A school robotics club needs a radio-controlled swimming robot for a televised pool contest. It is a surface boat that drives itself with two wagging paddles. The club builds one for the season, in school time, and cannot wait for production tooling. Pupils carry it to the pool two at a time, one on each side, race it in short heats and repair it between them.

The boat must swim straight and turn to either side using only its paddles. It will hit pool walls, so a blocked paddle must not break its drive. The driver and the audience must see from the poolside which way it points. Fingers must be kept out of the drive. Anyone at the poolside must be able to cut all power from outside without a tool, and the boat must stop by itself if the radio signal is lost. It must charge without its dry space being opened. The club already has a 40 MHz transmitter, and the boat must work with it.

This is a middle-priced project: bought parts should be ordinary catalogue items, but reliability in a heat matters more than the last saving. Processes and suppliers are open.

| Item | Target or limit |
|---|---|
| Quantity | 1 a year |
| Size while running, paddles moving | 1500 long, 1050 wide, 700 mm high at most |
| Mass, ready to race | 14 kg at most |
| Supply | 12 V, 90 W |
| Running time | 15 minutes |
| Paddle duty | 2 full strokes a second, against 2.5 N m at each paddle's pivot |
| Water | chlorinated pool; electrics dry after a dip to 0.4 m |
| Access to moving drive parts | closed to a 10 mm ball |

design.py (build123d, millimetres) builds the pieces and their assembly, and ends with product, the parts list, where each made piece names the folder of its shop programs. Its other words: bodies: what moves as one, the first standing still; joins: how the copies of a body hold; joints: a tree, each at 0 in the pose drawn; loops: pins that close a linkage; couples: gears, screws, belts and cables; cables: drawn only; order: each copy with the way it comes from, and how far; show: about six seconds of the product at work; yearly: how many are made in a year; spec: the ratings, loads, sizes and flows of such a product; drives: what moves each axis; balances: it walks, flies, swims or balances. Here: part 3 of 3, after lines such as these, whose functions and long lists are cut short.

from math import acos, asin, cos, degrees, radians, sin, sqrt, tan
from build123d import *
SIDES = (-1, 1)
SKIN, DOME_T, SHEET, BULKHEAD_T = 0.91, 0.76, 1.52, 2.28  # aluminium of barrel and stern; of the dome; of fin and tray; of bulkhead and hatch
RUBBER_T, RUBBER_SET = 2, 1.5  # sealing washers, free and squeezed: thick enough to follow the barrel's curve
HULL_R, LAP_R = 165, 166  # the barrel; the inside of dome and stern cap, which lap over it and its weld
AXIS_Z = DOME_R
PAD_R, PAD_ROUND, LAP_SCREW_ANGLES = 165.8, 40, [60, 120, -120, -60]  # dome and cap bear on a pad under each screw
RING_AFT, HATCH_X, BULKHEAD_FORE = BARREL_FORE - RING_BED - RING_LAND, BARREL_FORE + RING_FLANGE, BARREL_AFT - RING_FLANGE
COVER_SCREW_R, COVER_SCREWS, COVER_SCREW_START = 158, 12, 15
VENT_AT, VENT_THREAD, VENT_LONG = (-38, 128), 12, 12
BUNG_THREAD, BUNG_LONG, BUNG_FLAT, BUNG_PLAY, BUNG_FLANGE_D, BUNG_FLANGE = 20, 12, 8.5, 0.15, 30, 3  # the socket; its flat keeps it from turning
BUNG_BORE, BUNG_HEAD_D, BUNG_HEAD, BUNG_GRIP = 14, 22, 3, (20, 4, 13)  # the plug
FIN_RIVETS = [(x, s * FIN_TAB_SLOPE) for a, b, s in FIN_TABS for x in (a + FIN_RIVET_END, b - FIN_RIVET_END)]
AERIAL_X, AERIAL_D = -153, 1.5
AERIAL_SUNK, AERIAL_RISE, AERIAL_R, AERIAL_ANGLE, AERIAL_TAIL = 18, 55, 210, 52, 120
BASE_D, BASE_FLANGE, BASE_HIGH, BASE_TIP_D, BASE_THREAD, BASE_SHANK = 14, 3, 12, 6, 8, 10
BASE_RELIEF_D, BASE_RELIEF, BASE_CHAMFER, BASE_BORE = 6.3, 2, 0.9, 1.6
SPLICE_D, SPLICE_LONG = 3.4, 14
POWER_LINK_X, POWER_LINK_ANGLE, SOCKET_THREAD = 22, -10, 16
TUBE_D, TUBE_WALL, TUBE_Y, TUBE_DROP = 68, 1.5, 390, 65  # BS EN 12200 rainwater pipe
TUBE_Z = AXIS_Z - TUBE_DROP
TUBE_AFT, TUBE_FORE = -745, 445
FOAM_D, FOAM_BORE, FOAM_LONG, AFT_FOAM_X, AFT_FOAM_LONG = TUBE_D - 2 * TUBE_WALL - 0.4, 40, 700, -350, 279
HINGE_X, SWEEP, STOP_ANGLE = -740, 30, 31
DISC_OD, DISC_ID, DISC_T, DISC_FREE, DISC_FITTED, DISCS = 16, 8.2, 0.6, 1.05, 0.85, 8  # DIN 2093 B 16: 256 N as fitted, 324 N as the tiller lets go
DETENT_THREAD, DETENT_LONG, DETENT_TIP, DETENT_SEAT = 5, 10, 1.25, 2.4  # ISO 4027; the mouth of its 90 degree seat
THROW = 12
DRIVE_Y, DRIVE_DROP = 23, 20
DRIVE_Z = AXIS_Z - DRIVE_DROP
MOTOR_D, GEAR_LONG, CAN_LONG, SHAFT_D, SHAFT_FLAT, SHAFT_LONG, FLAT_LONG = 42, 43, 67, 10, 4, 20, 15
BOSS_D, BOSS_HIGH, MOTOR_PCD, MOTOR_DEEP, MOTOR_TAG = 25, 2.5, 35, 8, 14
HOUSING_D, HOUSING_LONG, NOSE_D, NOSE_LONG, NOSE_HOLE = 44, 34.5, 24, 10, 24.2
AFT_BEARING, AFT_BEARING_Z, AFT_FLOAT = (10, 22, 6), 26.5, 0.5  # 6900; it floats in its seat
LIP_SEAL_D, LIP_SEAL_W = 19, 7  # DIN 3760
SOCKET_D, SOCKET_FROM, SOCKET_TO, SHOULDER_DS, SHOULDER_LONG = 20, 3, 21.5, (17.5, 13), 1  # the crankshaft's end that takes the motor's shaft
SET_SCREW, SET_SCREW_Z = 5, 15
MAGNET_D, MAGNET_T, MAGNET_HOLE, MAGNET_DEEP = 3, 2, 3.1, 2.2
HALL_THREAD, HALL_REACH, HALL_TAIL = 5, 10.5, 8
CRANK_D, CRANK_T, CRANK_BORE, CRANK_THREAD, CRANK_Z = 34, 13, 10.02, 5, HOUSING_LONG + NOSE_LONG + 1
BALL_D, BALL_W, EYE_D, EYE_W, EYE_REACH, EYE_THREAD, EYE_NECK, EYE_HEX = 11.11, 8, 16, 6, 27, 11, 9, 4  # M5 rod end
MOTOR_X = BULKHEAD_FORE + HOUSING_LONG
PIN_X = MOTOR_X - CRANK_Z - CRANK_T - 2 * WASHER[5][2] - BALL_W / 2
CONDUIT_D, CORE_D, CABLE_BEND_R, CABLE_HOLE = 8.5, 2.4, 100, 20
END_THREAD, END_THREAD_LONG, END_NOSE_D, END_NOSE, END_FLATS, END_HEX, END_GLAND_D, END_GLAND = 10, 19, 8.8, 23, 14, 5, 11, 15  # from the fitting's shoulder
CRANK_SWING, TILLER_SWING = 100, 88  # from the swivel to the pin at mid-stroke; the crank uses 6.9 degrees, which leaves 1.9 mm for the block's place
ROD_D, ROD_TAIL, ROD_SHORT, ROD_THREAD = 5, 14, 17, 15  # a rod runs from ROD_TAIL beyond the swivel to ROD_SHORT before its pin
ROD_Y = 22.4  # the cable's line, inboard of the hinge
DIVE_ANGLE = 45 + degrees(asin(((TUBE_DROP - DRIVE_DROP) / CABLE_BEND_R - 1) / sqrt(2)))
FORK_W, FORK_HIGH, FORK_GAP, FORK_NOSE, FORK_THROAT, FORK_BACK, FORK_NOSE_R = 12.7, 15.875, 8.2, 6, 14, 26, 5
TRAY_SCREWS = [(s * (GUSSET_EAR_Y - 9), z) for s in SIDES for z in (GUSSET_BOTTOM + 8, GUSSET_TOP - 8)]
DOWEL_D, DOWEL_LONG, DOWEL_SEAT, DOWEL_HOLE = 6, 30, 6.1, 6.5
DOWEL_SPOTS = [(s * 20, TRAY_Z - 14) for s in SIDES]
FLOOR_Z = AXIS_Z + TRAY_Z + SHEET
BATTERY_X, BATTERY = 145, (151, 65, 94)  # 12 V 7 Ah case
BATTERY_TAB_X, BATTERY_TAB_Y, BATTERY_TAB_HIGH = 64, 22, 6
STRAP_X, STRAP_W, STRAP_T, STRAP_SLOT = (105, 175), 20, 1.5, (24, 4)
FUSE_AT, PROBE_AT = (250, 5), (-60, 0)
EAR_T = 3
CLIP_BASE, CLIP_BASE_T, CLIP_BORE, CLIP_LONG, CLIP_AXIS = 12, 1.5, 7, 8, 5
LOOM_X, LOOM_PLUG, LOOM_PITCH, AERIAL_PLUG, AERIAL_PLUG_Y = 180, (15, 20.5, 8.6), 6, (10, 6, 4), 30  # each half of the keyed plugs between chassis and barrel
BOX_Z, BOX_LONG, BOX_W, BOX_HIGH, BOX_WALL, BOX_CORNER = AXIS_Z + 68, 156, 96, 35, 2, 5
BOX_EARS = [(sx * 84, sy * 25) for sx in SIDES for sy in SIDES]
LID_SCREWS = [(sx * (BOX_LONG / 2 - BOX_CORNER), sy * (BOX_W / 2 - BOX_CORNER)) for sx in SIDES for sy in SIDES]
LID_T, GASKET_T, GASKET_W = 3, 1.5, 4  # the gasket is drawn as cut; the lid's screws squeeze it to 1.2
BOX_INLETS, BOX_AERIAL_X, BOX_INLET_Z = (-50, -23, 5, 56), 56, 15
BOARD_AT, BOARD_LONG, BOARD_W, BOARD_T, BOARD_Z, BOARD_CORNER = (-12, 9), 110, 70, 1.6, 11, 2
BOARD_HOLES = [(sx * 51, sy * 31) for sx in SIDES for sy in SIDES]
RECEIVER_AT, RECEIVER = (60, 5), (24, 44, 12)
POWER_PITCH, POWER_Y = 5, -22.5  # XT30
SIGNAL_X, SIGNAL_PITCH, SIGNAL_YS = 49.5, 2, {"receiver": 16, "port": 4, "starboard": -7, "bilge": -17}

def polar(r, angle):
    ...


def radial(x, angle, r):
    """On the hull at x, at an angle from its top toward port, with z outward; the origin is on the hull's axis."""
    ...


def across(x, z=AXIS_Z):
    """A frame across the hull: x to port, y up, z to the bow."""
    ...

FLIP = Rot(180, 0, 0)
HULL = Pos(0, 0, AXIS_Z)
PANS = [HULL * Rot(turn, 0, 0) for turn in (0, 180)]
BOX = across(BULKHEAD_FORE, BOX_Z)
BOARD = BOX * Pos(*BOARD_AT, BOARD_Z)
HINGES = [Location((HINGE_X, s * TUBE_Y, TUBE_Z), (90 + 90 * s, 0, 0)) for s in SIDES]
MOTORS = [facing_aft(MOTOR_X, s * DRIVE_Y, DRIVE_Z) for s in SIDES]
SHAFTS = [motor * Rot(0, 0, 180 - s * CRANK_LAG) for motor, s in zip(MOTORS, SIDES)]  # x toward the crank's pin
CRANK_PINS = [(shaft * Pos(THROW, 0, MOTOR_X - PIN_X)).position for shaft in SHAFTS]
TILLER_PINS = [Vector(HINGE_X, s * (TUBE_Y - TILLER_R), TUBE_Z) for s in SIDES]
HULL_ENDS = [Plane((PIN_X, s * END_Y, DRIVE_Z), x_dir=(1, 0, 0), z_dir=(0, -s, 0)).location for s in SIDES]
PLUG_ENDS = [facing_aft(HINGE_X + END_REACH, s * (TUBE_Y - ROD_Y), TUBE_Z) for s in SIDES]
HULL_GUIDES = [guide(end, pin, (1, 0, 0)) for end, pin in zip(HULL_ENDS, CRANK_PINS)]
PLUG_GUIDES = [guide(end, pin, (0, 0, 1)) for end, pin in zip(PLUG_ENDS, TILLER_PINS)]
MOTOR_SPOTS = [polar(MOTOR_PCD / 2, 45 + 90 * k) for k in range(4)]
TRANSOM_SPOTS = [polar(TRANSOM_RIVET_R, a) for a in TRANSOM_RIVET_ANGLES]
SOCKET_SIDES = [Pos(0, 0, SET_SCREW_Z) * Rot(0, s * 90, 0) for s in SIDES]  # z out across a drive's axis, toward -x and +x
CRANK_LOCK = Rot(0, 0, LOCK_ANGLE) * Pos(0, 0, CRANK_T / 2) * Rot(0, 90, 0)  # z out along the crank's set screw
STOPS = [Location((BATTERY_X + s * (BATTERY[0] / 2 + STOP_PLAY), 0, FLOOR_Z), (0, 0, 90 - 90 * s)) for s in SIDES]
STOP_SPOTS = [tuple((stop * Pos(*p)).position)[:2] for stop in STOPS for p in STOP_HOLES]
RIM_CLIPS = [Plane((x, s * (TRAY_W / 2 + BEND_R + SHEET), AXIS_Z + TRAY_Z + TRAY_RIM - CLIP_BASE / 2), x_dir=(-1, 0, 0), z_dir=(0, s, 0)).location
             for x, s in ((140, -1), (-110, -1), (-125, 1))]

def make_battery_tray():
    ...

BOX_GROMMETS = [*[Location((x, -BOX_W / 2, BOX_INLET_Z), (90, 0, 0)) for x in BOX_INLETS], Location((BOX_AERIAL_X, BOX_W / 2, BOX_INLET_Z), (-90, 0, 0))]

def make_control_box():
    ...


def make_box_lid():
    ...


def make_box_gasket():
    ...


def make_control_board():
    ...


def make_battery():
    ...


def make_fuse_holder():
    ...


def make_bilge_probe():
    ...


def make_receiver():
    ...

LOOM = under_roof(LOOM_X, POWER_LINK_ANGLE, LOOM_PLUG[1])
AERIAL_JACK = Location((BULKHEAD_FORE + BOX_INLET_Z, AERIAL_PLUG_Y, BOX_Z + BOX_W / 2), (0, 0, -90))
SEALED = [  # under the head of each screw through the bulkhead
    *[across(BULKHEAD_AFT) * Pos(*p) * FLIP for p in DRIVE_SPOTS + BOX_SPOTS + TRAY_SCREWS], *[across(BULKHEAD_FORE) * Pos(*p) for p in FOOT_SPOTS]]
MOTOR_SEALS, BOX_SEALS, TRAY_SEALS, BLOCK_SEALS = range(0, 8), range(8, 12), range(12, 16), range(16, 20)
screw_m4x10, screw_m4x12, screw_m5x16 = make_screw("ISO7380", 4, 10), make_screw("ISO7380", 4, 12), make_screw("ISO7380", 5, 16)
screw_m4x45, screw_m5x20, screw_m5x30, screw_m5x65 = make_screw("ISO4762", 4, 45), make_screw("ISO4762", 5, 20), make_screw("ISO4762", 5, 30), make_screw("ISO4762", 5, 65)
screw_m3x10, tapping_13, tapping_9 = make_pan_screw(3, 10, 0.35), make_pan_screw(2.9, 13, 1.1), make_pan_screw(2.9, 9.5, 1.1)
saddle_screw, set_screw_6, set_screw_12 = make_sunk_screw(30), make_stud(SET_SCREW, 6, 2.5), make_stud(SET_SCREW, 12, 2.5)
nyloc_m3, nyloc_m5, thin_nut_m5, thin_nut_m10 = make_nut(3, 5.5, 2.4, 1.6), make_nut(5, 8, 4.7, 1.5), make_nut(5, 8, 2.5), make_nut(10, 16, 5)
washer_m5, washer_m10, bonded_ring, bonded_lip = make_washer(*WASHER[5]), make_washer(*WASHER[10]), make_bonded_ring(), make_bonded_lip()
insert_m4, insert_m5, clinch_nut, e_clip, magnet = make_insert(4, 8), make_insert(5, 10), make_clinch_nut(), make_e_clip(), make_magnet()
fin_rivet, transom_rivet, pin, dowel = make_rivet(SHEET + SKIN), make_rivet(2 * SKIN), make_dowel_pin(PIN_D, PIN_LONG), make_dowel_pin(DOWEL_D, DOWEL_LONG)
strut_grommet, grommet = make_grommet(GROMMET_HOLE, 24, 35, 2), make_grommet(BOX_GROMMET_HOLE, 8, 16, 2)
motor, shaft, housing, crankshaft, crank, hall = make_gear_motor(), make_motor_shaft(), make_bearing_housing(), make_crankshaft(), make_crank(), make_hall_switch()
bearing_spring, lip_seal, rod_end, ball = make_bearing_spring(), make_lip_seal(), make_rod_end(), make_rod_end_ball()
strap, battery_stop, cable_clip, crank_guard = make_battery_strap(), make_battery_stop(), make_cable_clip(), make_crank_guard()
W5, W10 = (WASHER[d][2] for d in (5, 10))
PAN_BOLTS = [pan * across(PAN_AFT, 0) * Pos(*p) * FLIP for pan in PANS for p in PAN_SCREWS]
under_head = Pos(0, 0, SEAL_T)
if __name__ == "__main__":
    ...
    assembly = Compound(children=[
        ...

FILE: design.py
        *[place * Pos(0, 0, HOUSING_LONG + NOSE_LONG - LIP_SEAL_W) * lip_seal for place in MOTORS],  # Shaft seal
        *[place * SOCKET_SIDES[0] * Pos(0, 0, HOUSING_D / 2) * hall for place in MOTORS],  # Hall switch
        *[place * crankshaft for place in SHAFTS],  # Crankshaft
        *[place * SOCKET_SIDES[1] * Pos(0, 0, SOCKET_D / 2 - MAGNET_DEEP) * magnet for place in SHAFTS],  # Crank magnet
        *[place * SOCKET_SIDES[0] * Pos(0, 0, SHAFT_FLAT + 6) * set_screw_6 for place in SHAFTS],  # Shaft set screw with thread lock
        *[place * Pos(0, 0, CRANK_Z) * crank for place in SHAFTS],  # Crank
        *[place * Pos(0, 0, CRANK_Z) * CRANK_LOCK * Pos(0, 0, SHAFT_FLAT + 12) * set_screw_12 for place in SHAFTS],  # Crank set screw with thread lock
        *[place * Pos(THROW, 0, CRANK_Z + CRANK_T + k * W5) * washer_m5 for place in SHAFTS for k in (0, 1)],  # Crank washer
        *[place * Pos(THROW, 0, MOTOR_X - PIN_X + BALL_W / 2) * screw_m5x20 for place in SHAFTS],  # Crank screw with thread lock
        *[place * crank_guard for place in PANS],  # Crank guard
        *[place * Pos(0, 0, -SKIN) * insert_m4 for place in PAN_BOLTS],  # Guard insert
        *[place * screw_m4x10 for place in PAN_BOLTS],  # Guard screw

        HULL * make_battery_tray(),  # Battery tray-1
        *[across(BULKHEAD_FORE + SHEET) * Pos(*p) * clinch_nut for p in TRAY_SCREWS],  # Clinch nut
        *[SEALED[k] * under_head * screw_m4x12 for k in TRAY_SEALS],  # Tray screw with thread lock
        *[across(RING_AFT - DOWEL_LONG / 2) * Pos(*p) * dowel for p in DOWEL_SPOTS],  # Tray dowel
        *[place * cable_clip for place in RIM_CLIPS],  # Cable clip
        Pos(BATTERY_X, 0, FLOOR_Z) * make_battery(),  # Battery-1
        *[Pos(x, 0, FLOOR_Z) * strap for x in STRAP_X],  # Battery strap
        *[place * battery_stop for place in STOPS],  # Battery stop
        Pos(*FUSE_AT, FLOOR_Z) * make_fuse_holder(),  # Fuse holder-1
        Pos(*PROBE_AT, FLOOR_Z - SHEET) * FLIP * make_bilge_probe(),  # Bilge probe-1
        *[Pos(*p, FLOOR_Z + over) * screw_m3x10 for p, over in [(FUSE_AT, EAR_T), (PROBE_AT, 0), *[(p, SHEET) for p in STOP_SPOTS]]],  # Fitting screw
        *[Pos(*p, FLOOR_Z - SHEET - under) * FLIP * nyloc_m3 for p, under in [(FUSE_AT, 0), (PROBE_AT, EAR_T), *[(p, 0) for p in STOP_SPOTS]]],  # Tray nut

        BOX * make_control_box(),  # Control box-1
        BOX * Pos(0, 0, BOX_HIGH) * make_box_gasket(),  # Box gasket-1
        BOX * Pos(0, 0, BOX_HIGH + GASKET_T) * make_box_lid(),  # Box lid-1
        BOARD * make_control_board(),  # Control board-1
        BOX * Pos(*RECEIVER_AT, BOX_WALL) * make_receiver(),  # Receiver-1
        *[BOX * place * grommet for place in BOX_GROMMETS],  # Box grommet
        *[BOX * Pos(*p) * FLIP * insert_m4 for p in BOX_EARS],  # Box insert
        *[SEALED[k] * under_head * screw_m4x12 for k in BOX_SEALS],  # Box screw
        *[BOX * Pos(*p, BOX_HIGH + GASKET_T + LID_T) * tapping_13 for p in LID_SCREWS],  # Lid screw
        *[BOARD * Pos(*p, BOARD_T) * tapping_9 for p in BOARD_HOLES],  # Board screw
    ])


# ---------------------------------------------------------------- product

def made(name, material, finish, **more):
    return {name: {"folder": name.lower().replace(" ", "_"), "material": material, "finish": finish, **more}}


def stainless(standard, *names):
    return {name: {"bought": standard, "material": "stainless steel 316", "finish": "stainless steel"} for name in names}


def standard(bought, *names, **more):
    return {name: {"bought": bought, **more} for name in names}


def unit(name, bought, material, finish, grams, **more):
    return {name: {"bought": bought, "material": material, "finish": finish, "grams": grams, **more}}


def thread(male, d, pitch, start, end):
    return {"male": male, "d": d, "pitch": pitch, "from": list(start), "to": list(end)}


def rod_thread(swing):
    return thread(True, ROD_D, 0.8, (0, 0, swing - ROD_SHORT), (0, 0, swing - ROD_SHORT - ROD_THREAD))


def copies(name, *numbers):
    return [f"{name}-{n}" for n in numbers]


def first(name, count):
    return copies(name, *range(1, count + 1))


def share(name, n, each):
    """The copies that belong to side n, where each side has so many."""
    return copies(name, *range((n - 1) * each + 1, n * each + 1))


def put(names, way=None, travel=30, **more):
    step = {"put": [names] if isinstance(names, str) else names, **more}
    return {**step, "from": list(way), "travel": travel} if way else step


def outward(angle):
    return 0, sin(radians(angle)), cos(radians(angle))


def cable(d, finish, points, ends=("frame", "frame")):
    """Through points; one that has six numbers gives its direction too."""
    at = [Vector(*tuple(p)[:3]) for p in points]
    heading = lambda k: (at[min(k + 1, len(at) - 1)] - at[k]).normalized() if k == 0 else (at[k] - at[k - 1]).normalized() + ((at[k + 1] - at[k]).normalized() if k + 1 < len(at) else Vector())
    ways = [Vector(*tuple(p)[3:]) if len(tuple(p)) > 3 else heading(k) for k, p in enumerate(points)]
    bodies = [ends[0], *["frame"] * (len(at) - 2), ends[1]]
    return {"d": d, "finish": finish, "through": [[b, list(p), list(w.normalized())] for b, p, w in zip(bodies, at, ways)]}


def along(place, x=0, y=0, z=0, way=(1, 0, 0)):
    """A cable's point and direction, given in a piece's frame."""
    point = (place * Pos(x, y, z)).position
    return *point, *((place * Pos(Vector(x, y, z) + Vector(way))).position - point)


def backward(point):
    return *point[:3], *(-v for v in point[3:])


AFT, FORE, ABOVE, BELOW = (-1, 0, 0), (1, 0, 0), (0, 0, 1), (0, 0, -1)
SIDE_NAMES = {1: "starboard", 2: "port"}
TUBE_NAMES = {n: f"{side.capitalize()} tube-1" for n, side in SIDE_NAMES.items()}
ALLOY, SILVER, BAR_ALLOY, ANODISED = "aluminium 5052-H32", "aluminium", "aluminium 6061-T6", "anodised aluminium"
MOTOR = "planetary gear motor 42 mm, 12 V, 40 W, 30:1, 120 rpm, 3 N m, ball bearings, suppressed"
PUSH_PULL = "made-up push-pull control cable, 3-series, stainless, lined 8.5 mm conduit, M10 x 1 bulkhead ends with swivel guides and wipers, M5 rods, one 12 longer, 350 N push, least bend radius 50"
ROD_END = "female rod end M5, right-hand, bore 5, stainless, PTFE-lined"
POWER_LINK = "removable power link 30 A with keyed three-pole M16 panel socket, IP67; the charger plugs into the same socket"
LOOM_CONNECTOR, AERIAL_CONNECTOR = "keyed three-pole connector MR60, 30 A", "keyed one-pole inline connector"
BONDED_SEAL = "bonded seal M4, 4.5 x 7 x 1, stainless and nitrile"
DRAIN_BUNG = "drain bung M14 x 1.5 with flanged M20 x 1.5 socket that has a flat, nylon"
LEAD_D = 3.2  # 2.5 mm2


def conduit(n):
    """From the strut block out through the stern cap, ahead of and under the aft strut, and in one long bend through the tube's slot."""
    s, (run, fall) = SIDES[n], polar(1, DIVE_ANGLE)
    r, y = CABLE_BEND_R, TUBE_Y - ROD_Y
    dive = lambda a: (PIN_X - r * (1 - cos(a)) * run, s * (y - r * (1 - sin(a))), DRIVE_Z - r * (1 - cos(a)) * fall, -sin(a) * run, s * cos(a), -sin(a) * fall)
    return [along(HULL_ENDS[n], z=-END_GLAND, way=BELOW), *[dive(radians(a)) for a in range(0, 91, 15)],
            (PIN_X - r * (run + fall), s * y, TUBE_Z, *AFT), along(PLUG_ENDS[n], z=-END_GLAND, way=ABOVE)]


def core(n):
    """The core runs in the conduit from one rod's tail to the other's."""
    side = SIDE_NAMES[n + 1]
    return cable(CORE_D, "stainless steel", [along(HULL_GUIDES[n], z=ROD_TAIL, way=BELOW), along(HULL_ENDS[n], z=END_THREAD_LONG, way=BELOW), *conduit(n),
                                             along(PLUG_ENDS[n], z=END_THREAD_LONG, way=ABOVE), along(PLUG_GUIDES[n], z=ROD_TAIL, way=ABOVE)],
                 ends=(f"{side} slider", f"{side} push rod"))


INLET_X, BOX_BOTTOM, BOX_TOP = BULKHEAD_FORE + BOX_INLET_Z, BOX_Z - BOX_W / 2, BOX_Z + BOX_W / 2


def to_power_plug(inlet, pole):
    """Up through a grommet of the box to one pole of the plug over it."""
    y = BOX_INLETS[inlet]
    return [(INLET_X, y + 1.8 * pole, BOX_BOTTOM - 3, *ABOVE), (INLET_X, y + 1.8 * pole, BOX_BOTTOM + 5, *ABOVE),
            (INLET_X, y + pole * POWER_PITCH / 2, BOX_Z + BOARD_AT[1] + POWER_Y, *ABOVE)]


def to_header(name, start, pin=0):
    """From a point in the box over to a plug at the board's edge."""
    y, z, top = BOARD_AT[0] + SIGNAL_X, BOX_Z + BOARD_AT[1] + SIGNAL_YS[name] + pin * SIGNAL_PITCH, BULKHEAD_FORE + BOARD_Z + BOARD_T
    return [*start, (top + 17, y + 10, z, 0, -1, 0), (top + 7, y, z, *AFT), (top + 1, y, z, *AFT)]


def receiver_core(colour, pin):
    start = (BULKHEAD_FORE + BOX_WALL + RECEIVER[2], RECEIVER_AT[0], BOX_Z + BOARD_AT[1] + SIGNAL_YS["receiver"] + pin * SIGNAL_PITCH, *FORE)
    return cable(1.2, f"{colour} plastic", to_header("receiver", [start], pin))


def sensor_inlet(dx, dy):
    x, y = INLET_X + dx, BOX_INLETS[3] + dy
    return [(x, y, BOX_BOTTOM - 30, *ABOVE), (x, y, BOX_BOTTOM + 5, *ABOVE), (x + 10, y + 7, BOX_BOTTOM + 29)]


def motor_lead(n, pole):
    """From a tag at the motor's back, over the motors to the box."""
    back, tag, y = MOTOR_X + GEAR_LONG + CAN_LONG + 4, SIDES[n] * DRIVE_Y + pole * MOTOR_TAG, BOX_INLETS[1 + n] + 1.8 * pole
    over = BOX_BOTTOM - 14
    return cable(LEAD_D, "red plastic" if pole < 0 else "black plastic", [
        (back, tag, DRIVE_Z, *FORE), (back + 13, tag, (DRIVE_Z + over) / 2, *ABOVE), (back, tag, over, *AFT), (MOTOR_X + 30, y, over, *AFT), (INLET_X + 11, y, over, *AFT),
        *to_power_plug(1 + n, pole)])


def through(clip, aside=0):
    """In and out of a clip, along its x."""
    return [along(clip, x, aside, CLIP_AXIS) for x in (-CLIP_LONG / 2, CLIP_LONG / 2)]

def hall_lead(n):
    s, x, z = SIDES[n], MOTOR_X - SET_SCREW_Z, DRIVE_Z - HOUSING_D / 2 - HALL_TAIL
    drop = 12 - 3 * s
    return cable(2.6, "grey plastic", [(x, s * DRIVE_Y, z, *BELOW), (x, s * DRIVE_Y + drop, z - drop, 0, 1, 0), (x - 1, BOX_INLETS[3] - 20, z - drop, 0, 1, 0),
                                       (x - 2, BOX_INLETS[3] - 8 - 1.6 * s, z + 2, 0, 0.2, 1), *to_header(SIDE_NAMES[n + 1], sensor_inlet(1.2, -1.6 * s))])


def loom_pole(pole, half):
    """A pole at the back of the loom's socket (half -1) or plug (half 1), with the way out of it."""
    return along(LOOM, half * LOOM_PLUG[0], pole * LOOM_PITCH, LOOM_PLUG[2] / 2, way=(half, 0, 0))


def link_lead(pole, colour):
    """From a tab of the link's socket forward under the roof."""
    roof = HULL * radial(POWER_LINK_X + 5 * pole, POWER_LINK_ANGLE, HULL_R + RUBBER_SET)
    low = 44 - 4 * pole
    return cable(LEAD_D, f"{colour} plastic", [along(roof, z=-24, way=BELOW), along(roof, low - 24, -pole * LOOM_PITCH, -low), backward(loom_pole(pole, -1))])


def loom_drop(pole):
    """Out of the loom's plug and down behind the fore strut."""
    x, y, z = loom_pole(pole, 1)[:3]
    return [loom_pole(pole, 1), (x + 20, y, z - 20, *BELOW)]


def to_board(pole):
    """Along the tray's rim and up to the board's inlet."""
    return [*through(RIM_CLIPS[0], 1.7 * pole), *through(RIM_CLIPS[1], 1.7 * pole), (INLET_X + 4 * pole, -58, AXIS_Z - 50, *ABOVE), *to_power_plug(0, pole)]


TAB_X, TAB_Z = BATTERY_X + BATTERY_TAB_X, FLOOR_Z + BATTERY[2] + BATTERY_TAB_HIGH - 1
FUSE_POLES = [(FUSE_AT[0], FUSE_AT[1] + y, FLOOR_Z + 26) for y in (14, 30)]
SPLICE_FOOT = AXIS_Z + HULL_R + RUBBER_SET - AERIAL_SUNK - SPLICE_LONG / 2
RECEIVER_X, RECEIVER_TOP = BULKHEAD_FORE + BOX_WALL + RECEIVER[2], BOX_Z + RECEIVER_AT[1] + RECEIVER[1] / 2


def sealed_screws(seals, screws, way, travel=20):
    return [put([c for name in ("Bonded seal ring", "Bonded seal lip") for c in copies(name, *[k + 1 for k in seals])], way, 10), put(screws, way, travel)]


def drive_steps(n):
    """The drive of side n is built on its housing, and goes on the bulkhead from inside; its crank follows from outside."""
    one = lambda name: f"{name}-{n}"
    bearing = lambda which: [one(f"{which} bearing inner ring"), one(f"{which} bearing outer ring")]
    pin_way = SHAFTS[n - 1].x_axis.direction
    return [
        {"group": f"crankshaft {n}", "steps": [put(one("Crankshaft")), put(one("Crank magnet"), pin_way, 10), put(bearing("Fore"), FORE, 10), put(bearing("Aft"), AFT, 35)]},
        {"group": f"drive {n}", "steps": [
            put(one("Bearing housing")), put(f"@crankshaft {n}", FORE, 65), put(one("Bearing spring"), FORE, 10), put([one("Gear motor"), one("Motor shaft")], FORE),
            put(one("Shaft set screw with thread lock"), -pin_way, 22), put(one("Shaft seal"), AFT, 25), put(one("Hall switch"), BELOW, 15), put(one("Housing O-ring"), AFT)]},
        put(f"@drive {n}", FORE, 35), *sealed_screws(MOTOR_SEALS[4 * n - 4:4 * n], share("Motor screw with thread lock", n, 4), AFT, 50),
    ]


def float_steps(n):
    """The float of side n, with its paddle and its push-pull cable. The cable's hull end is fed in at the tube's mouth and out through the slot before the plug goes home."""
    one, aft = lambda name: f"{name}-{n}", lambda name: f"{name}-{n + 2}"
    s, rod_way = SIDES[n - 1], PLUG_GUIDES[n - 1].z_axis.direction
    top, bottom, out = (0, 0, -s), (0, 0, s), Vector(0, s, 0)
    bushes, screws = share("Hinge bush", n, 2), share("Plug screw", n, 4)
    return [
        {"group": f"tiller {n}", "steps": [put(one("Tiller")), put([one("Pivot bush"), one("Tiller bush")], top, 15)]},
        {"group": f"paddle {n}", "steps": [  # a short dowel keeps springs and tiller in line until the screws have set them
            put(one("Blade carrier")), put(bushes[1], bottom, 15), *[put(disc, FORE, 20) for disc in share("Disc spring", n, DISCS)], put(f"@tiller {n}", FORE, 25),
            put(share("Detent screw with thread lock", n, 2), top, 15), put(bushes[0], top, 15)]},
        {"group": f"hinge {n}", "steps": [
            put(one("Hinge plug")), put([aft("Cable fitting"), aft("Cable guide"), one("Cable rod")], FORE, 100), put(aft("Rod locknut"), rod_way, 50), put(one("Fork"), rod_way, 45),
            put(one("Stop buffer"), AFT, 45), put(aft("Hinge pin"), ABOVE, 70), put(f"@paddle {n}", AFT, 40), put(one("Hinge pin"), ABOVE, 70),
            put(one("Fork pin"), ABOVE, 45), put(one("Fork clip"), rod_way, 20),
            put(one("Hinge cover"), AFT, 90), put(share("Hinge cover screw", n, 4), AFT, 20), put(one("Paddle blade"), -out, 10),
            put(share("Blade washer", n, 3), -out, 10), put(share("Blade screw", n, 3), -out, 20), put(share("Blade nut", n, 3), out, 15)]},
        {"group": f"aft saddle {n}", "steps": [put(one("Aft saddle")), put(one("Saddle insert"), ABOVE, 20)]},
        {"group": f"fore saddle {n}", "steps": [put(one("Fore saddle")), put(aft("Saddle insert"), ABOVE, 20)]},
        {"group": f"float {n}", "steps": [
            put(TUBE_NAMES[n]), put(one("Foam core"), FORE, FOAM_LONG + 10), put(one("Tube cap"), FORE), put(one("Grooved core"), AFT, AFT_FOAM_X - TUBE_AFT + 10), put(f"@hinge {n}", AFT, 140),
            put(screws[:2], top, 20), put(screws[2:], bottom, 20), put(f"@aft saddle {n}", ABOVE), put(f"@fore saddle {n}", ABOVE),
            put([one("Band clamp"), aft("Band clamp")], in_place="threaded")]},
        put(f"@float {n}", BELOW, 40), put([one("Saddle screw"), aft("Saddle screw")], ABOVE, 40),
    ]


def crank_steps(n):
    """The cable's hull end of side n comes in through the stern cap, is nutted to its block and pinned to its crank."""
    one, out = lambda name: f"{name}-{n}", Vector(0, SIDES[n - 1], 0)
    rod_way, lock_way = HULL_GUIDES[n - 1].z_axis.direction, (SHAFTS[n - 1] * CRANK_LOCK).z_axis.direction
    moves = lambda *ways: [list(way) for way in ways]
    return [
        put([one("Cable fitting"), one("Cable guide"), one("Long cable rod")], path=moves(out * END_NOSE, -rod_way * 120)),
        *[put(one(name), path=moves(-out * 14, rod_way * 84, (0, 0, -100))) for name in ("Fitting washer", "Fitting nut with thread lock")],
        put(one("Crank"), path=moves((-14, 0, 0), (0, 0, -100))), put(one("Crank set screw with thread lock"), lock_way, 180),
        put(one("Rod locknut"), path=moves(rod_way * 15, (0, 0, -150))), put([one("Rod end"), one("Rod end ball")], path=moves(rod_way * 11, (0, 0, -150))),
        *[put(w, BELOW, 150) for w in share("Crank washer", n, 2)], put(one("Crank screw with thread lock"), AFT, 25),
    ]


def side_bodies(n):
    side, one, aft = SIDE_NAMES[n], lambda name: f"{name}-{n}", lambda name: f"{name}-{n + 2}"
    return {
        f"{side} crank": [*map(one, ("Motor shaft", "Crankshaft", "Fore bearing inner ring", "Aft bearing inner ring", "Crank magnet", "Shaft set screw with thread lock",
                                     "Crank", "Crank set screw with thread lock", "Crank screw with thread lock", "Rod end ball")), *share("Crank washer", n, 2)],
        f"{side} crank guide": [one("Cable guide")],
        f"{side} slider": [*map(one, ("Long cable rod", "Rod locknut", "Rod end"))],
        f"{side} tiller guide": [aft("Cable guide")],
        f"{side} push rod": [aft("Rod locknut"), *map(one, ("Cable rod", "Fork", "Fork pin", "Fork clip"))],
        f"{side} paddle": [*map(one, ("Blade carrier", "Paddle blade", "Tiller", "Pivot bush", "Tiller bush")), *share("Hinge bush", n, 2),
                           *share("Disc spring", n, DISCS), *share("Detent screw with thread lock", n, 2),
                           *[c for name in ("Blade washer", "Blade screw", "Blade nut") for c in share(name, n, 3)]],
    }


def side_joints(n):
    side, k = SIDE_NAMES[n], n - 1
    joint = lambda name, kind, on, at, axis, **more: {"name": f"{side} {name}", "type": kind, "on": on, "moves": f"{side} {name}", "at": list(at), "axis": list(axis), **more}
    return [
        joint("crank", "hinge", "frame", (SHAFTS[k] * Pos(0, 0, AFT_BEARING_Z)).position, (SIDES[k], 0, 0)),
        joint("crank guide", "hinge", "frame", HULL_GUIDES[k].position, FORE),
        joint("slider", "slide", f"{side} crank guide", CRANK_PINS[k], HULL_GUIDES[k].z_axis.direction, range=[-THROW, THROW]),
        joint("tiller guide", "hinge", "frame", PLUG_GUIDES[k].position, ABOVE),
        joint("push rod", "slide", f"{side} tiller guide", TILLER_PINS[k], -PLUG_GUIDES[k].z_axis.direction, range=[-THROW, THROW]),
        joint("paddle", "hinge", "frame", HINGES[k].position, ABOVE, range=[-SWEEP, SWEEP]),
    ]


def clamp_steps(k, rise, run):
    """A pair of strut clamps comes in at the hull's end, and goes outboard to its place."""
    return [put(f"Strut clamp-{k + n}", path=[[-15, 0, 0], [0, -60 * s, rise], [run, 0, 0]]) for n, s in enumerate(SIDES)]


def guard_steps(n, *path):
    return [put(f"Crank guard-{n}", path=list(path)), put(share("Guard screw", n, 2), AFT, 15)]


def ring_steps(ring, inserts, way, lap_inserts):
    return [put(ring), put(first(inserts, COVER_SCREWS), way, 15), *[put(f"{lap_inserts}-{k + 1}", outward(a), 15) for k, a in enumerate(LAP_SCREW_ANGLES)]]


product = {
    "name": "Swimming robot: radio-controlled surface swimmer (boat) with two wagging paddles",
    "yearly": 1,
    "pieces": {
        **made("Barrel", ALLOY, SILVER), **made("Bow dome", ALLOY, SILVER), **made("Stern cap", ALLOY, SILVER), **made("Transom", ALLOY, SILVER), **made("Fin", ALLOY, SILVER),
        **made("Bulkhead", ALLOY, SILVER), **made("Stern ring", "ABS", "light grey plastic"), **made("Hatch ring", "ABS", "light grey plastic"), **made("Hatch", ALLOY, SILVER),
        **made("Aerial base", "PVC", "light grey plastic", threads=[thread(True, BASE_THREAD, 1.25, (0, 0, -BASE_RELIEF), (0, 0, -BASE_SHANK))]),
        **made("Aerial", "stainless spring steel 301", "stainless steel"),
        **made("Strut", "ash", "ash"), **made("Strut sleeve", "PVC", "grey plastic"), **made("Strut clamp", "ASA", "black plastic"), **made("Strut block", "PA12", "black plastic"),
        **made("Fore saddle", "PA12", "black plastic"), **made("Aft saddle", "PA12", "black plastic"),
        **made("Starboard tube", "PVC", "black plastic"), **made("Port tube", "PVC", "black plastic"), **made("Tube cap", "PVC", "black plastic"),
        **made("Foam core", "foam", "white foam"), **made("Grooved core", "foam", "white foam"),
        **made("Hinge plug", "ABS", "black plastic"), **made("Hinge cover", "ASA", "black plastic"), **made("Stop buffer", "TPU", "black rubber"),
        **made("Blade carrier", BAR_ALLOY, "#d07a14 anodised aluminium"), **made("Paddle blade", "PP", "#dd8f12 plastic"), **made("Tiller", "phosphor bronze", "bronze"),
        **made("Fork", "acetal (POM)", "black plastic", threads=[thread(False, ROD_D, 0.8, (FORK_THROAT, 0, 0), (FORK_BACK, 0, 0))]),
        **made("Fork pin", "stainless steel 316", "stainless steel"),
        **made("Bearing housing", BAR_ALLOY, ANODISED), **made("Crankshaft", "stainless steel 316", "stainless steel"), **made("Crank", BAR_ALLOY, ANODISED),
        **made("Battery tray", ALLOY, SILVER), **made("Battery stop", ALLOY, SILVER), **made("Crank guard", ALLOY, SILVER),
        **made("Control box", "ASA", "grey plastic"), **made("Box lid", "acrylic", "clear"), **made("Box gasket", "rubber EPDM", "black rubber"), **made("Control board", "FR4", "green"),

        **unit("Gear motor", MOTOR, "steel and zinc", "grey zinc steel", 640, threads=[thread(False, 4, 0.7, (*p, 0), (*p, -MOTOR_DEEP)) for p in MOTOR_SPOTS]),
        **unit("Motor shaft", MOTOR, "steel C45", "steel", 16),
        **standard("BEARING 6802", "Fore bearing inner ring", "Fore bearing outer ring"), **standard("BEARING 6900", "Aft bearing inner ring", "Aft bearing outer ring"),
        **unit("Bearing spring", "wave spring washer for bearing 6802, 23.6 x 19.6 x 0.3, free height 2.4, 30 N", "spring steel", "bright steel", 0.32, flexible=True),
        **unit("Shaft seal", "rotary shaft seal 10 x 19 x 7, type A, nbr, stainless spring", "rubber NBR", "black rubber", 3),
        **unit("Cable fitting", PUSH_PULL, "stainless steel 316", "stainless steel", 24, threads=[thread(True, END_THREAD, 1, (0, 0, 0), (0, 0, END_THREAD_LONG))]),
        **unit("Cable guide", PUSH_PULL, "brass C360", "nickel", 6),
        **unit("Cable rod", PUSH_PULL, "stainless steel 316", "stainless steel", 9, threads=[rod_thread(TILLER_SWING)]),
        **unit("Long cable rod", PUSH_PULL, "stainless steel 316", "stainless steel", 10.7, threads=[rod_thread(CRANK_SWING)]),
        **unit("Rod end", ROD_END, "stainless steel 316", "stainless steel", 12.2, threads=[thread(False, 5, 0.8, (0, 0, -EYE_REACH), (0, 0, EYE_THREAD - EYE_REACH))]),
        **unit("Rod end ball", ROD_END, "stainless steel 420", "stainless steel", 3.8),
        **unit("Hinge bush", "flanged plain bush 8 x 10 x 5.5, flange 15, plastic", "acetal (POM)", "dark grey plastic", 0.35),
        **unit("Tiller bush", "plain bush 5 x 7 x 8, plastic", "acetal (POM)", "dark grey plastic", 0.2),
        **unit("Pivot bush", "plain bush 8 x 10 x 6, plastic", "acetal (POM)", "dark grey plastic", 0.25),
        **unit("Disc spring", "disc spring DIN 2093 B, 16 x 8.2 x 0.6, free height 1.05, stainless", "stainless spring steel 301", "stainless steel", 0.7, flexible=True),
        **unit("Detent screw with thread lock", "cone-point set screw M5 x 10, ISO 4027, stainless", "stainless steel 316", "stainless steel", 1.2,
               threads=[thread(True, DETENT_THREAD, 0.8, (0, 0, 0), (0, 0, (DETENT_THREAD - DETENT_TIP) / 2 - DETENT_LONG))]),
        **unit("Band clamp", "worm-drive hose clip 60 to 80 mm, 12 wide, black stainless", "stainless steel 316", "black paint", 26, flexible=True),
        **unit("Battery", "sealed lead-acid battery 12 V 7 Ah, 151 x 65 x 94, 6.3 mm tabs", "ABS", "dark grey plastic", 2200),
        **unit("Battery strap", "hook-and-loop cinch strap 20 x 400", "fabric", "black fabric", 8),
        **unit("Fuse holder", "splash-proof blade fuse holder with 20 A fuse", "PA6", "black plastic", 15),
        **unit("Link socket", POWER_LINK, "PA6", "#b8321e plastic", 16, threads=[thread(True, SOCKET_THREAD, 1.5, (0, 0, 0), (0, 0, -18))]),
        **unit("Power link", POWER_LINK, "PA6", "#c8321e plastic", 12),
        **unit("Loom socket", LOOM_CONNECTOR, "PA6", "yellow plastic", 4), **unit("Loom plug", LOOM_CONNECTOR, "PA6", "yellow plastic", 5),
        **unit("Aerial socket", AERIAL_CONNECTOR, "PA6", "white plastic", 0.3), **unit("Aerial plug", AERIAL_CONNECTOR, "PA6", "white plastic", 0.4),
        **unit("Aerial splice", "crimp butt splice for 1.5 mm wire, tinned", "copper", "tin", 0.9),
        **unit("Receiver", "radio control receiver 40 MHz, 4 channels, 5 V, external aerial", "ABS", "black plastic", 18),
        **unit("Hall switch", "Hall switch, M5 barrel, 5 V, open collector (crank position sensor)", "PA6", "black plastic", 2, threads=[thread(True, HALL_THREAD, 0.8, (0, 0, 0), (0, 0, -HALL_REACH))]),
        **unit("Bilge probe", "bilge water sensor, two electrodes", "ABS", "white plastic", 6),
        **unit("Drain socket", DRAIN_BUNG, "PA6", "black plastic", 4,
               threads=[thread(True, BUNG_THREAD, 1.5, (0, 0, 0), (0, 0, -BUNG_LONG)), thread(False, BUNG_BORE, 1.5, (0, 0, BUNG_FLANGE), (0, 0, -BUNG_LONG))]),
        **unit("Drain plug", DRAIN_BUNG, "PA6", "black plastic", 4.3, threads=[thread(True, BUNG_BORE, 1.5, (0, 0, 0), (0, 0, -BUNG_LONG))]),
        **unit("Drain nut", "hex lock nut M20x1.5, 24 across flats, 3 high", "brass", "nickel", 5.3, threads=[thread(False, BUNG_THREAD, 1.5, (0, 0, 0), (0, 0, 3))]),
        **unit("Drain seal", "EPDM sealing washer 20 x 28 x 2", "rubber EPDM", "black rubber", 0.7),
        **unit("Plug seal", "EPDM sealing washer 14 x 22 x 2", "rubber EPDM", "black rubber", 0.5),
        **unit("Vent", "screw-in membrane vent M12 x 1.5, IP68, passes air and hydrogen", "PA6", "light grey plastic", 2.5, threads=[thread(True, VENT_THREAD, 1.5, (0, 0, 0), (0, 0, -VENT_LONG))]),
        **unit("Tip guard", "vinyl end cap for 1.5 mm wire, 30 long", "TPE", "dark grey rubber", 0.4),
        **unit("Strut grommet", "EPDM sealing grommet for a 30 mm hole and a 25 mm bar", "rubber EPDM", "light grey rubber", 3.2),
        **unit("Box grommet", "rubber grommet for a 12 mm hole, 12 x 8, 2 mm panel", "rubber", "black rubber", 0.95),
        **unit("Cable clip", "self-adhesive cable clip for 7 mm, base 12 x 12", "PA6", "white plastic", 0.4),
        **unit("Bonded seal ring", BONDED_SEAL, "stainless steel 316", "stainless steel", 0.12), **unit("Bonded seal lip", BONDED_SEAL, "rubber NBR", "black rubber", 0.01),
        **unit("Vent seal", "EPDM sealing washer 12 x 17 x 2", "rubber EPDM", "black rubber", 0.3),
        **unit("Aerial seal", "EPDM sealing washer 8 x 14 x 2", "rubber EPDM", "light grey rubber", 0.25),
        **unit("Socket seal", "EPDM sealing washer 16 x 24 x 2", "rubber EPDM", "black rubber", 0.6),
        **standard("RIVET 3.2x2.4", "Fin rivet", material="aluminium", finish=SILVER), **standard("RIVET 3.2x1.8", "Transom rivet", material="aluminium", finish=SILVER),
        **standard("ORING 290x3", "Hatch O-ring", "Bulkhead O-ring", material="rubber EPDM"), **standard("ORING 24x1.5", "Housing O-ring", material="rubber NBR"),
        **standard("INSERT M4x8", "Hatch insert", "Bulkhead insert", "Dome insert", "Stern insert", "Block insert", "Guard insert", "Box insert"),
        **standard("INSERT M5x10", "Clamp insert", "Saddle insert"),
        **standard("MAGNET 3x2", "Crank magnet"),
        **stainless("ISO4762 M4x45", "Motor screw with thread lock"), **stainless("ISO4762 M5x20", "Crank screw with thread lock"),
        **stainless("ISO4762 M5x30", "Aft clamp screw"), **stainless("ISO4762 M5x65", "Fore clamp screw"),
        **stainless("ISO4026 M5x6", "Shaft set screw with thread lock"), **stainless("ISO4026 M5x12", "Crank set screw with thread lock"),
        **stainless("ISO7380 M4x10", "Bulkhead screw", "Hatch screw", "Dome screw", "Stern screw", "Guard screw"),
        **stainless("ISO7380 M4x12", "Block screw with thread lock", "Tray screw with thread lock", "Box screw"),
        **stainless("ISO7380 M5x16", "Blade screw"), **stainless("ISO10642 M5x30", "Saddle screw"), **stainless("ISO7045 M3x10", "Fitting screw"),
        **stainless("TAPPING 2.9x13", "Plug screw", "Hinge cover screw", "Lid screw"), **stainless("TAPPING 2.9x9.5", "Board screw"),
        **stainless("ISO7040 M5", "Fore clamp nut", "Blade nut"), **stainless("ISO10511 M3", "Tray nut"), **stainless("ISO4035 M5", "Rod locknut"), **stainless("CLINCH M4", "Clinch nut"),
        **stainless("ISO4035 M8", "Aerial nut"), **stainless("ISO4035 M10x1", "Fitting nut with thread lock"), **stainless("ISO4035 M12x1.5", "Vent nut"), **stainless("ISO4035 M16x1.5", "Socket nut"),
        **stainless("ISO7089 M5", "Fore clamp washer", "Aft clamp washer", "Blade washer", "Crank washer"), **stainless("ISO7089 M10", "Fitting washer"),
        **stainless("DIN6799 4", "Fork clip"), **stainless("ISO2338 8x60", "Hinge pin"), **stainless("ISO2338 6x30", "Tray dowel"),
    },
    "bodies": {"frame": ["Barrel-1"], **side_bodies(1), **side_bodies(2)},
    "joins": [
        # Polyurethane marine sealant; the rings lie in a bed of it 1.6 deep. The closed hull is leak-tested at 5 kPa through the drain
        ["Hatch ring-1", "Barrel-1", "glue"], ["Stern ring-1", "Barrel-1", "glue"], ["Fin-1", "Barrel-1", "glue"],
        *[[c, "Fin-1", "glue"] for c in first("Fin rivet", len(FIN_RIVETS))],  # set wet in the same sealant
        # Plugs that their contacts hold and a finger pulls out
        ["Power link-1", "Link socket-1", "press"], ["Loom plug-1", "Loom socket-1", "press"], ["Aerial plug-1", "Aerial socket-1", "press"],
        ["Aerial-1", "Aerial base-1", "glue"], *[[c, "Hatch ring-1", "glue"] for c in first("Tray dowel", 2)],  # epoxy
        ["Tip guard-1", "Aerial-1", "press"], ["Aerial splice-1", "Aerial-1", "crimp"],
        ["Receiver-1", "Control box-1", "glue"], ["Aerial socket-1", "Control box-1", "glue"], ["Loom socket-1", "Barrel-1", "glue"],  # foam tape
        *[[c, "Battery tray-1", "glue"] for c in first("Cable clip", len(RIM_CLIPS))],
        # The knurled inserts are melted in with an iron
        *[[c, "Hatch ring-1", "press"] for c in first("Hatch insert", COVER_SCREWS) + first("Dome insert", 4)],
        *[[c, "Stern ring-1", "press"] for c in first("Bulkhead insert", COVER_SCREWS) + first("Stern insert", 4)],
        *[[c, "Control box-1", "press"] for c in first("Box insert", 4)],
        *[[c, "Battery tray-1", "press"] for c in first("Clinch nut", len(TRAY_SCREWS))],
        *[[c, "Battery-1", "tie"] for c in first("Battery strap", 2)], *[[c, "Battery tray-1", "tie"] for c in first("Battery strap", 2)],
        *[join for n, tube in TUBE_NAMES.items() for join in (
            *[[c, f"Strut block-{n}", "press"] for c in share("Block insert", n, 2) + share("Clamp insert", n, 2) + copies("Guard insert", n, 5 - n)],
            [f"Saddle insert-{n}", f"Aft saddle-{n}", "press"], [f"Saddle insert-{n + 2}", f"Fore saddle-{n}", "press"],
            [f"Strut sleeve-{n}", "Strut-2", "glue"], [f"Tube cap-{n}", tube, "glue"], [f"Foam core-{n}", f"Tube cap-{n}", "glue"], [f"Grooved core-{n}", tube, "glue"],
            [f"Crank magnet-{n}", f"Crankshaft-{n}", "glue"],
            [f"Fore bearing inner ring-{n}", f"Crankshaft-{n}", "press"], [f"Aft bearing inner ring-{n}", f"Crankshaft-{n}", "press"], [f"Shaft seal-{n}", f"Bearing housing-{n}", "press"],
            [f"Band clamp-{n}", tube, "clamp"], [f"Band clamp-{n + 2}", tube, "clamp"],
            [f"Band clamp-{n}", f"Aft saddle-{n}", "clamp"], [f"Band clamp-{n + 2}", f"Fore saddle-{n}", "clamp"],
            *[[c, f"Hinge plug-{n}", "press"] for c in copies("Hinge pin", n, n + 2)],
            *[[c, f"Blade carrier-{n}", "press"] for c in share("Hinge bush", n, 2)], *[[f"{bush} bush-{n}", f"Tiller-{n}", "press"] for bush in ("Pivot", "Tiller")])],
    ],
    "joints": side_joints(1) + side_joints(2),
    "loops": [loop for n, side in SIDE_NAMES.items() for loop in (
        {"between": [f"{side} slider", f"{side} crank"], "at": list(CRANK_PINS[n - 1]), "axis": list(FORE)},
        {"between": [f"{side} push rod", f"{side} paddle"], "at": list(TILLER_PINS[n - 1]), "axis": list(ABOVE)})],
    "couples": [{"follows": f"{side} push rod", "drive": f"{side} slider", "ratio": 1, "cable": True} for n, side in SIDE_NAMES.items()],
    "drives": [{"joint": f"{side} crank", "by": [f"Gear motor-{n}", f"Motor shaft-{n}"], "rated": 3, "peak": 6, "speed": 720, "brake": False} for n, side in SIDE_NAMES.items()],
    # Rails: 12 V, 20 A at the peak, from the battery through fuse, loom plug and removable link to J1; 12 V switched by relay K1 (30 A) for both motors; 5 V, 0.1 A from U1.
    # Starboard motor: Q1, J2, shunt R19, U3; port motor: Q2, J3, shunt R20, U4; 5 A rated and 10 A peak each. All power leads are 2.5 mm2, on keyed XT30 plugs.
    # U2 runs a motor up over 0.3 s, allows it 10 A for 50 ms, then holds it to 5 A (3 N m), and stops it after 0.5 s at that limit.
    # That spares the motor. Near dead centre a crank can push far harder; there the tiller's overload release keeps the cable under its 350 N.
    # Hall switches: J6 and J5, three-core leads. Bilge probe: J7, two-core lead. Receiver: J4 (5 V and two channels) and the aerial's lead.
    # Stop: pulling the link cuts all; U2 drops K1 when the signal is lost or a switch stays on.
    # Charging: with the link and both bungs' plugs out, the charger reaches fused plus and minus at the link's socket; the hatch stays shut.
    # Air comes in at the drain and leaves at the top bung, 1.2 cm2 each, where EN 62485-2 asks 0.47 for this battery on boost charge.
    "cables": [
        *[cable(CONDUIT_D, "black rubber", conduit(n)) for n in (0, 1)], *[core(n) for n in (0, 1)],
        cable(LEAD_D, "red plastic", [(TAB_X, BATTERY_TAB_Y, TAB_Z, *FORE), (TAB_X + 22, BATTERY_TAB_Y, TAB_Z - 10), (*FUSE_POLES[0], *BELOW)]),
        cable(LEAD_D, "red plastic", [*loom_drop(-1), (TAB_X + 13, 38, AXIS_Z + 20, *BELOW), (TAB_X + 24, 40, AXIS_Z - 40), (*FUSE_POLES[1], *BELOW)]),
        cable(LEAD_D, "red plastic", [*loom_drop(0), (TAB_X + 6, -52, AXIS_Z, *BELOW), (TAB_X - 12, -60, FLOOR_Z + 25), *to_board(1)]),
        cable(LEAD_D, "black plastic", [*loom_drop(1), (TAB_X, -BATTERY_TAB_Y, TAB_Z, *BELOW)]),
        cable(LEAD_D, "black plastic", [(TAB_X, -BATTERY_TAB_Y, TAB_Z, -0.3, -1, 0), (TAB_X - 4, -35, TAB_Z - 1), (TAB_X - 10, -50, TAB_Z - 22, *BELOW), (TAB_X - 30, -60, FLOOR_Z + 30), *to_board(-1)]),
        link_lead(-1, "red"), link_lead(0, "red"), link_lead(1, "black"),
        *[motor_lead(n, pole) for n in (0, 1) for pole in SIDES],
        *[hall_lead(n) for n in (0, 1)],
        cable(2.6, "grey plastic", [(PROBE_AT[0] - 17, 0, FLOOR_Z - 10, *AFT), (PROBE_AT[0] - 29, 14, FLOOR_Z - 10, 0, 1, 0), (PROBE_AT[0] - 31, 50, FLOOR_Z - 9, 0, 1, 0),
                                    (PROBE_AT[0] - 42, 61, FLOOR_Z + 3), *through(RIM_CLIPS[2]), (-160, 62, AXIS_Z - 70),
                                    *to_header("bilge", sensor_inlet(-1.7, 0))]),
        *[receiver_core(colour, k - 1.5) for k, colour in enumerate(("black", "red", "white", "yellow"))],
        cable(1.2, "white plastic", [(RECEIVER_X - 4, BOX_AERIAL_X, RECEIVER_TOP, *ABOVE), (INLET_X, BOX_AERIAL_X, BOX_TOP - 5, *ABOVE), (INLET_X, BOX_AERIAL_X, BOX_TOP + 3, *ABOVE),
                                     (INLET_X, BOX_AERIAL_X - 6, BOX_TOP + 8, 0, -1, 0), along(AERIAL_JACK, -AERIAL_PLUG[0], 0, AERIAL_PLUG[2] / 2)]),
        cable(1.2, "white plastic", [along(AERIAL_JACK, AERIAL_PLUG[0], 0, AERIAL_PLUG[2] / 2), (INLET_X + 6, -20, BOX_TOP + 5), (-125, -45, BOX_TOP + 8, *FORE),  # its loop lets the chassis out by 150
                                     (-85, -20, BOX_TOP + 10, 0, 1, 0), (AERIAL_X + 12, 0, SPLICE_FOOT - 12, *AFT), (AERIAL_X, 0, SPLICE_FOOT, *ABOVE)]),
    ],
    "order": [
        put("Barrel-1"), put("Fin-1", ABOVE),
        *[put(f"Fin rivet-{k + 1}", outward(a), 15) for k, (x, a) in enumerate(FIN_RIVETS)],
        put("Aerial seal-1", ABOVE, 10), put("Aerial base-1", ABOVE, 20), put("Aerial nut-1", BELOW, 15), put("Aerial-1", ABOVE, 35), put("Aerial splice-1", BELOW, 15),
        put("Tip guard-1", (-sin(radians(AERIAL_ANGLE)), 0, cos(radians(AERIAL_ANGLE))), 35),
        put("Socket seal-1", outward(POWER_LINK_ANGLE), 10), put("Link socket-1", outward(POWER_LINK_ANGLE), 35), put("Socket nut-1", outward(POWER_LINK_ANGLE + 180), 30),
        put("Loom socket-1", outward(POWER_LINK_ANGLE + 180), 15), *[put(f"Strut grommet-{n}", (0, s, 0), 15) for n, s in zip((1, 2), SIDES)],
        {"group": "stern ring", "steps": ring_steps("Stern ring-1", "Bulkhead insert", AFT, "Stern insert")}, put("@stern ring", AFT),
        {"group": "hatch ring", "steps": [*ring_steps("Hatch ring-1", "Hatch insert", FORE, "Dome insert"), put(first("Tray dowel", 2), AFT, 20)]}, put("@hatch ring", FORE, 40),
        *clamp_steps(1, 0, 130), put("Strut-1", (0, -1, 0), 630), *clamp_steps(3, 60, 130),
        put(first("Fore clamp screw", 4), FORE, 75), put(first("Fore clamp washer", 4), AFT, 20), put(first("Fore clamp nut", 4), AFT, 20),
        {"group": "tray", "steps": [
            put("Battery tray-1"), put(first("Clinch nut", len(TRAY_SCREWS)), FORE, 10), put("Fuse holder-1", ABOVE), put("Bilge probe-1", BELOW, 10),
            put(first("Battery stop", 2), ABOVE, 10), put(first("Fitting screw", 6), ABOVE, 15), put(first("Tray nut", 6), BELOW, 10),
            put(copies("Cable clip", 1, 2), (0, -1, 0), 10), put("Cable clip-3", (0, 1, 0), 10)]},
        *[{"group": f"block {n}", "steps": [
            put(f"Strut block-{n}"), put(share("Block insert", n, 2), FORE, 15), put(share("Clamp insert", n, 2) + copies("Guard insert", n, 5 - n), AFT, 15)]} for n in (1, 2)],
        {"group": "box", "steps": [
            put("Control box-1"), put(first("Box insert", 4), AFT, 15), put(first("Box grommet", 4), BELOW, 10), put("Box grommet-5", ABOVE, 10), put("Control board-1", FORE, 40),
            put(first("Board screw", 4), FORE, 40), put("Receiver-1", FORE, 40), put("Aerial socket-1", ABOVE, 10)]},
        {"group": "chassis", "steps": [
            put("Bulkhead-1"), put(first("Drain seal", 2), AFT, 10), put(first("Drain socket", 2), AFT, 20), put(first("Drain nut", 2), FORE, 15),
            put(first("Plug seal", 2), AFT, 10), put(first("Drain plug", 2), AFT, 20), put("Vent seal-1", AFT, 10), put("Vent-1", AFT, 20), put("Vent nut-1", FORE, 15),
            put("@block 1", AFT), put("@block 2", AFT), *sealed_screws(BLOCK_SEALS, first("Block screw with thread lock", 4), FORE),
            *drive_steps(1), *drive_steps(2), put("@box", FORE, 10), *sealed_screws(BOX_SEALS, first("Box screw", 4), AFT),
            put("@tray", FORE), *sealed_screws(TRAY_SEALS, first("Tray screw with thread lock", len(TRAY_SCREWS)), AFT),
            put("Box gasket-1", FORE, 10), put("Box lid-1", FORE, 10), put(first("Lid screw", 4), FORE, 20)]},
        # The chassis goes in without the battery, and is lifted to pass the bilge probe over the stern ring. The aerial's plug goes in while the chassis still stands 100 out
        put("Bulkhead O-ring-1", AFT, 10), put("@chassis", path=[[-70, 0, 0], [0, 0, 20], [-390, 0, 0]]), put("Aerial plug-1", (0, -1, 0), 10),
        put(first("Bulkhead screw", COVER_SCREWS), AFT, 15), put("Loom plug-1", path=[[15, 0, 0], [0, 0, -50], [130, 0, 0]]),
        *guard_steps(2, [-70, 0, 0]), put("Stern cap-1", AFT, 100), *[put(f"Stern screw-{k + 1}", outward(a), 15) for k, a in enumerate(LAP_SCREW_ANGLES)],
        put("Strut-2", (0, -1, 0), 630), *[put(f"Strut sleeve-{n}", (0, s, 0), 310) for n, s in zip((1, 2), SIDES)],
        *clamp_steps(5, 0, -130),
        *[put(share(name, n, 2), path=[[-run, 0, 0], [0, -60 * s, 0], [-130, 0, 0]]) for name, run in (("Aft clamp washer", 5), ("Aft clamp screw", 32)) for n, s in zip((1, 2), SIDES)],
        *float_steps(1), *float_steps(2), *crank_steps(1), *crank_steps(2), *guard_steps(1, [-75, 0, 0], [0, 0, -150]),
        put("Transom-1", AFT, 20), put(first("Transom rivet", len(TRANSOM_SPOTS)), AFT, 15),
        # The battery comes in at the bow, over the fore strut, when the tray rests on its dowels; it comes out first, too
        put("Battery-1", path=[[0, 0, 135], [230, 0, 0]]), put(first("Battery strap", 2), in_place="threaded"),
        put("Hatch O-ring-1", FORE, 10), put("Hatch-1", FORE, 15), put(first("Hatch screw", COVER_SCREWS), FORE, 20),
        put("Bow dome-1", FORE, 40), *[put(f"Dome screw-{k + 1}", outward(a), 15) for k, a in enumerate(LAP_SCREW_ANGLES)],
        put("Power link-1", outward(POWER_LINK_ANGLE), 25),
    ],
    "balances": True,
    "show": [
        {"move": {"starboard crank": 1080, "port crank": 1080}, "seconds": 2, "steady": True},
        {"move": {"starboard crank": 1800}, "seconds": 1.3, "steady": True},
        {"move": {"port crank": 1800}, "seconds": 1.3, "steady": True},
        {"move": {"starboard crank": 2520, "port crank": 2520}, "seconds": 1.4, "steady": True},
    ],
    # The mass is an estimate.
    "spec": {"grams": 11000, "volts": 12, "watts": 90, "run_hours": 0.25,
             "loads": [{"joint": f"{side} paddle", "newton_metres": 2.5} for side in SIDE_NAMES.values()]},  # a blade fully under water at 2 Hz
}
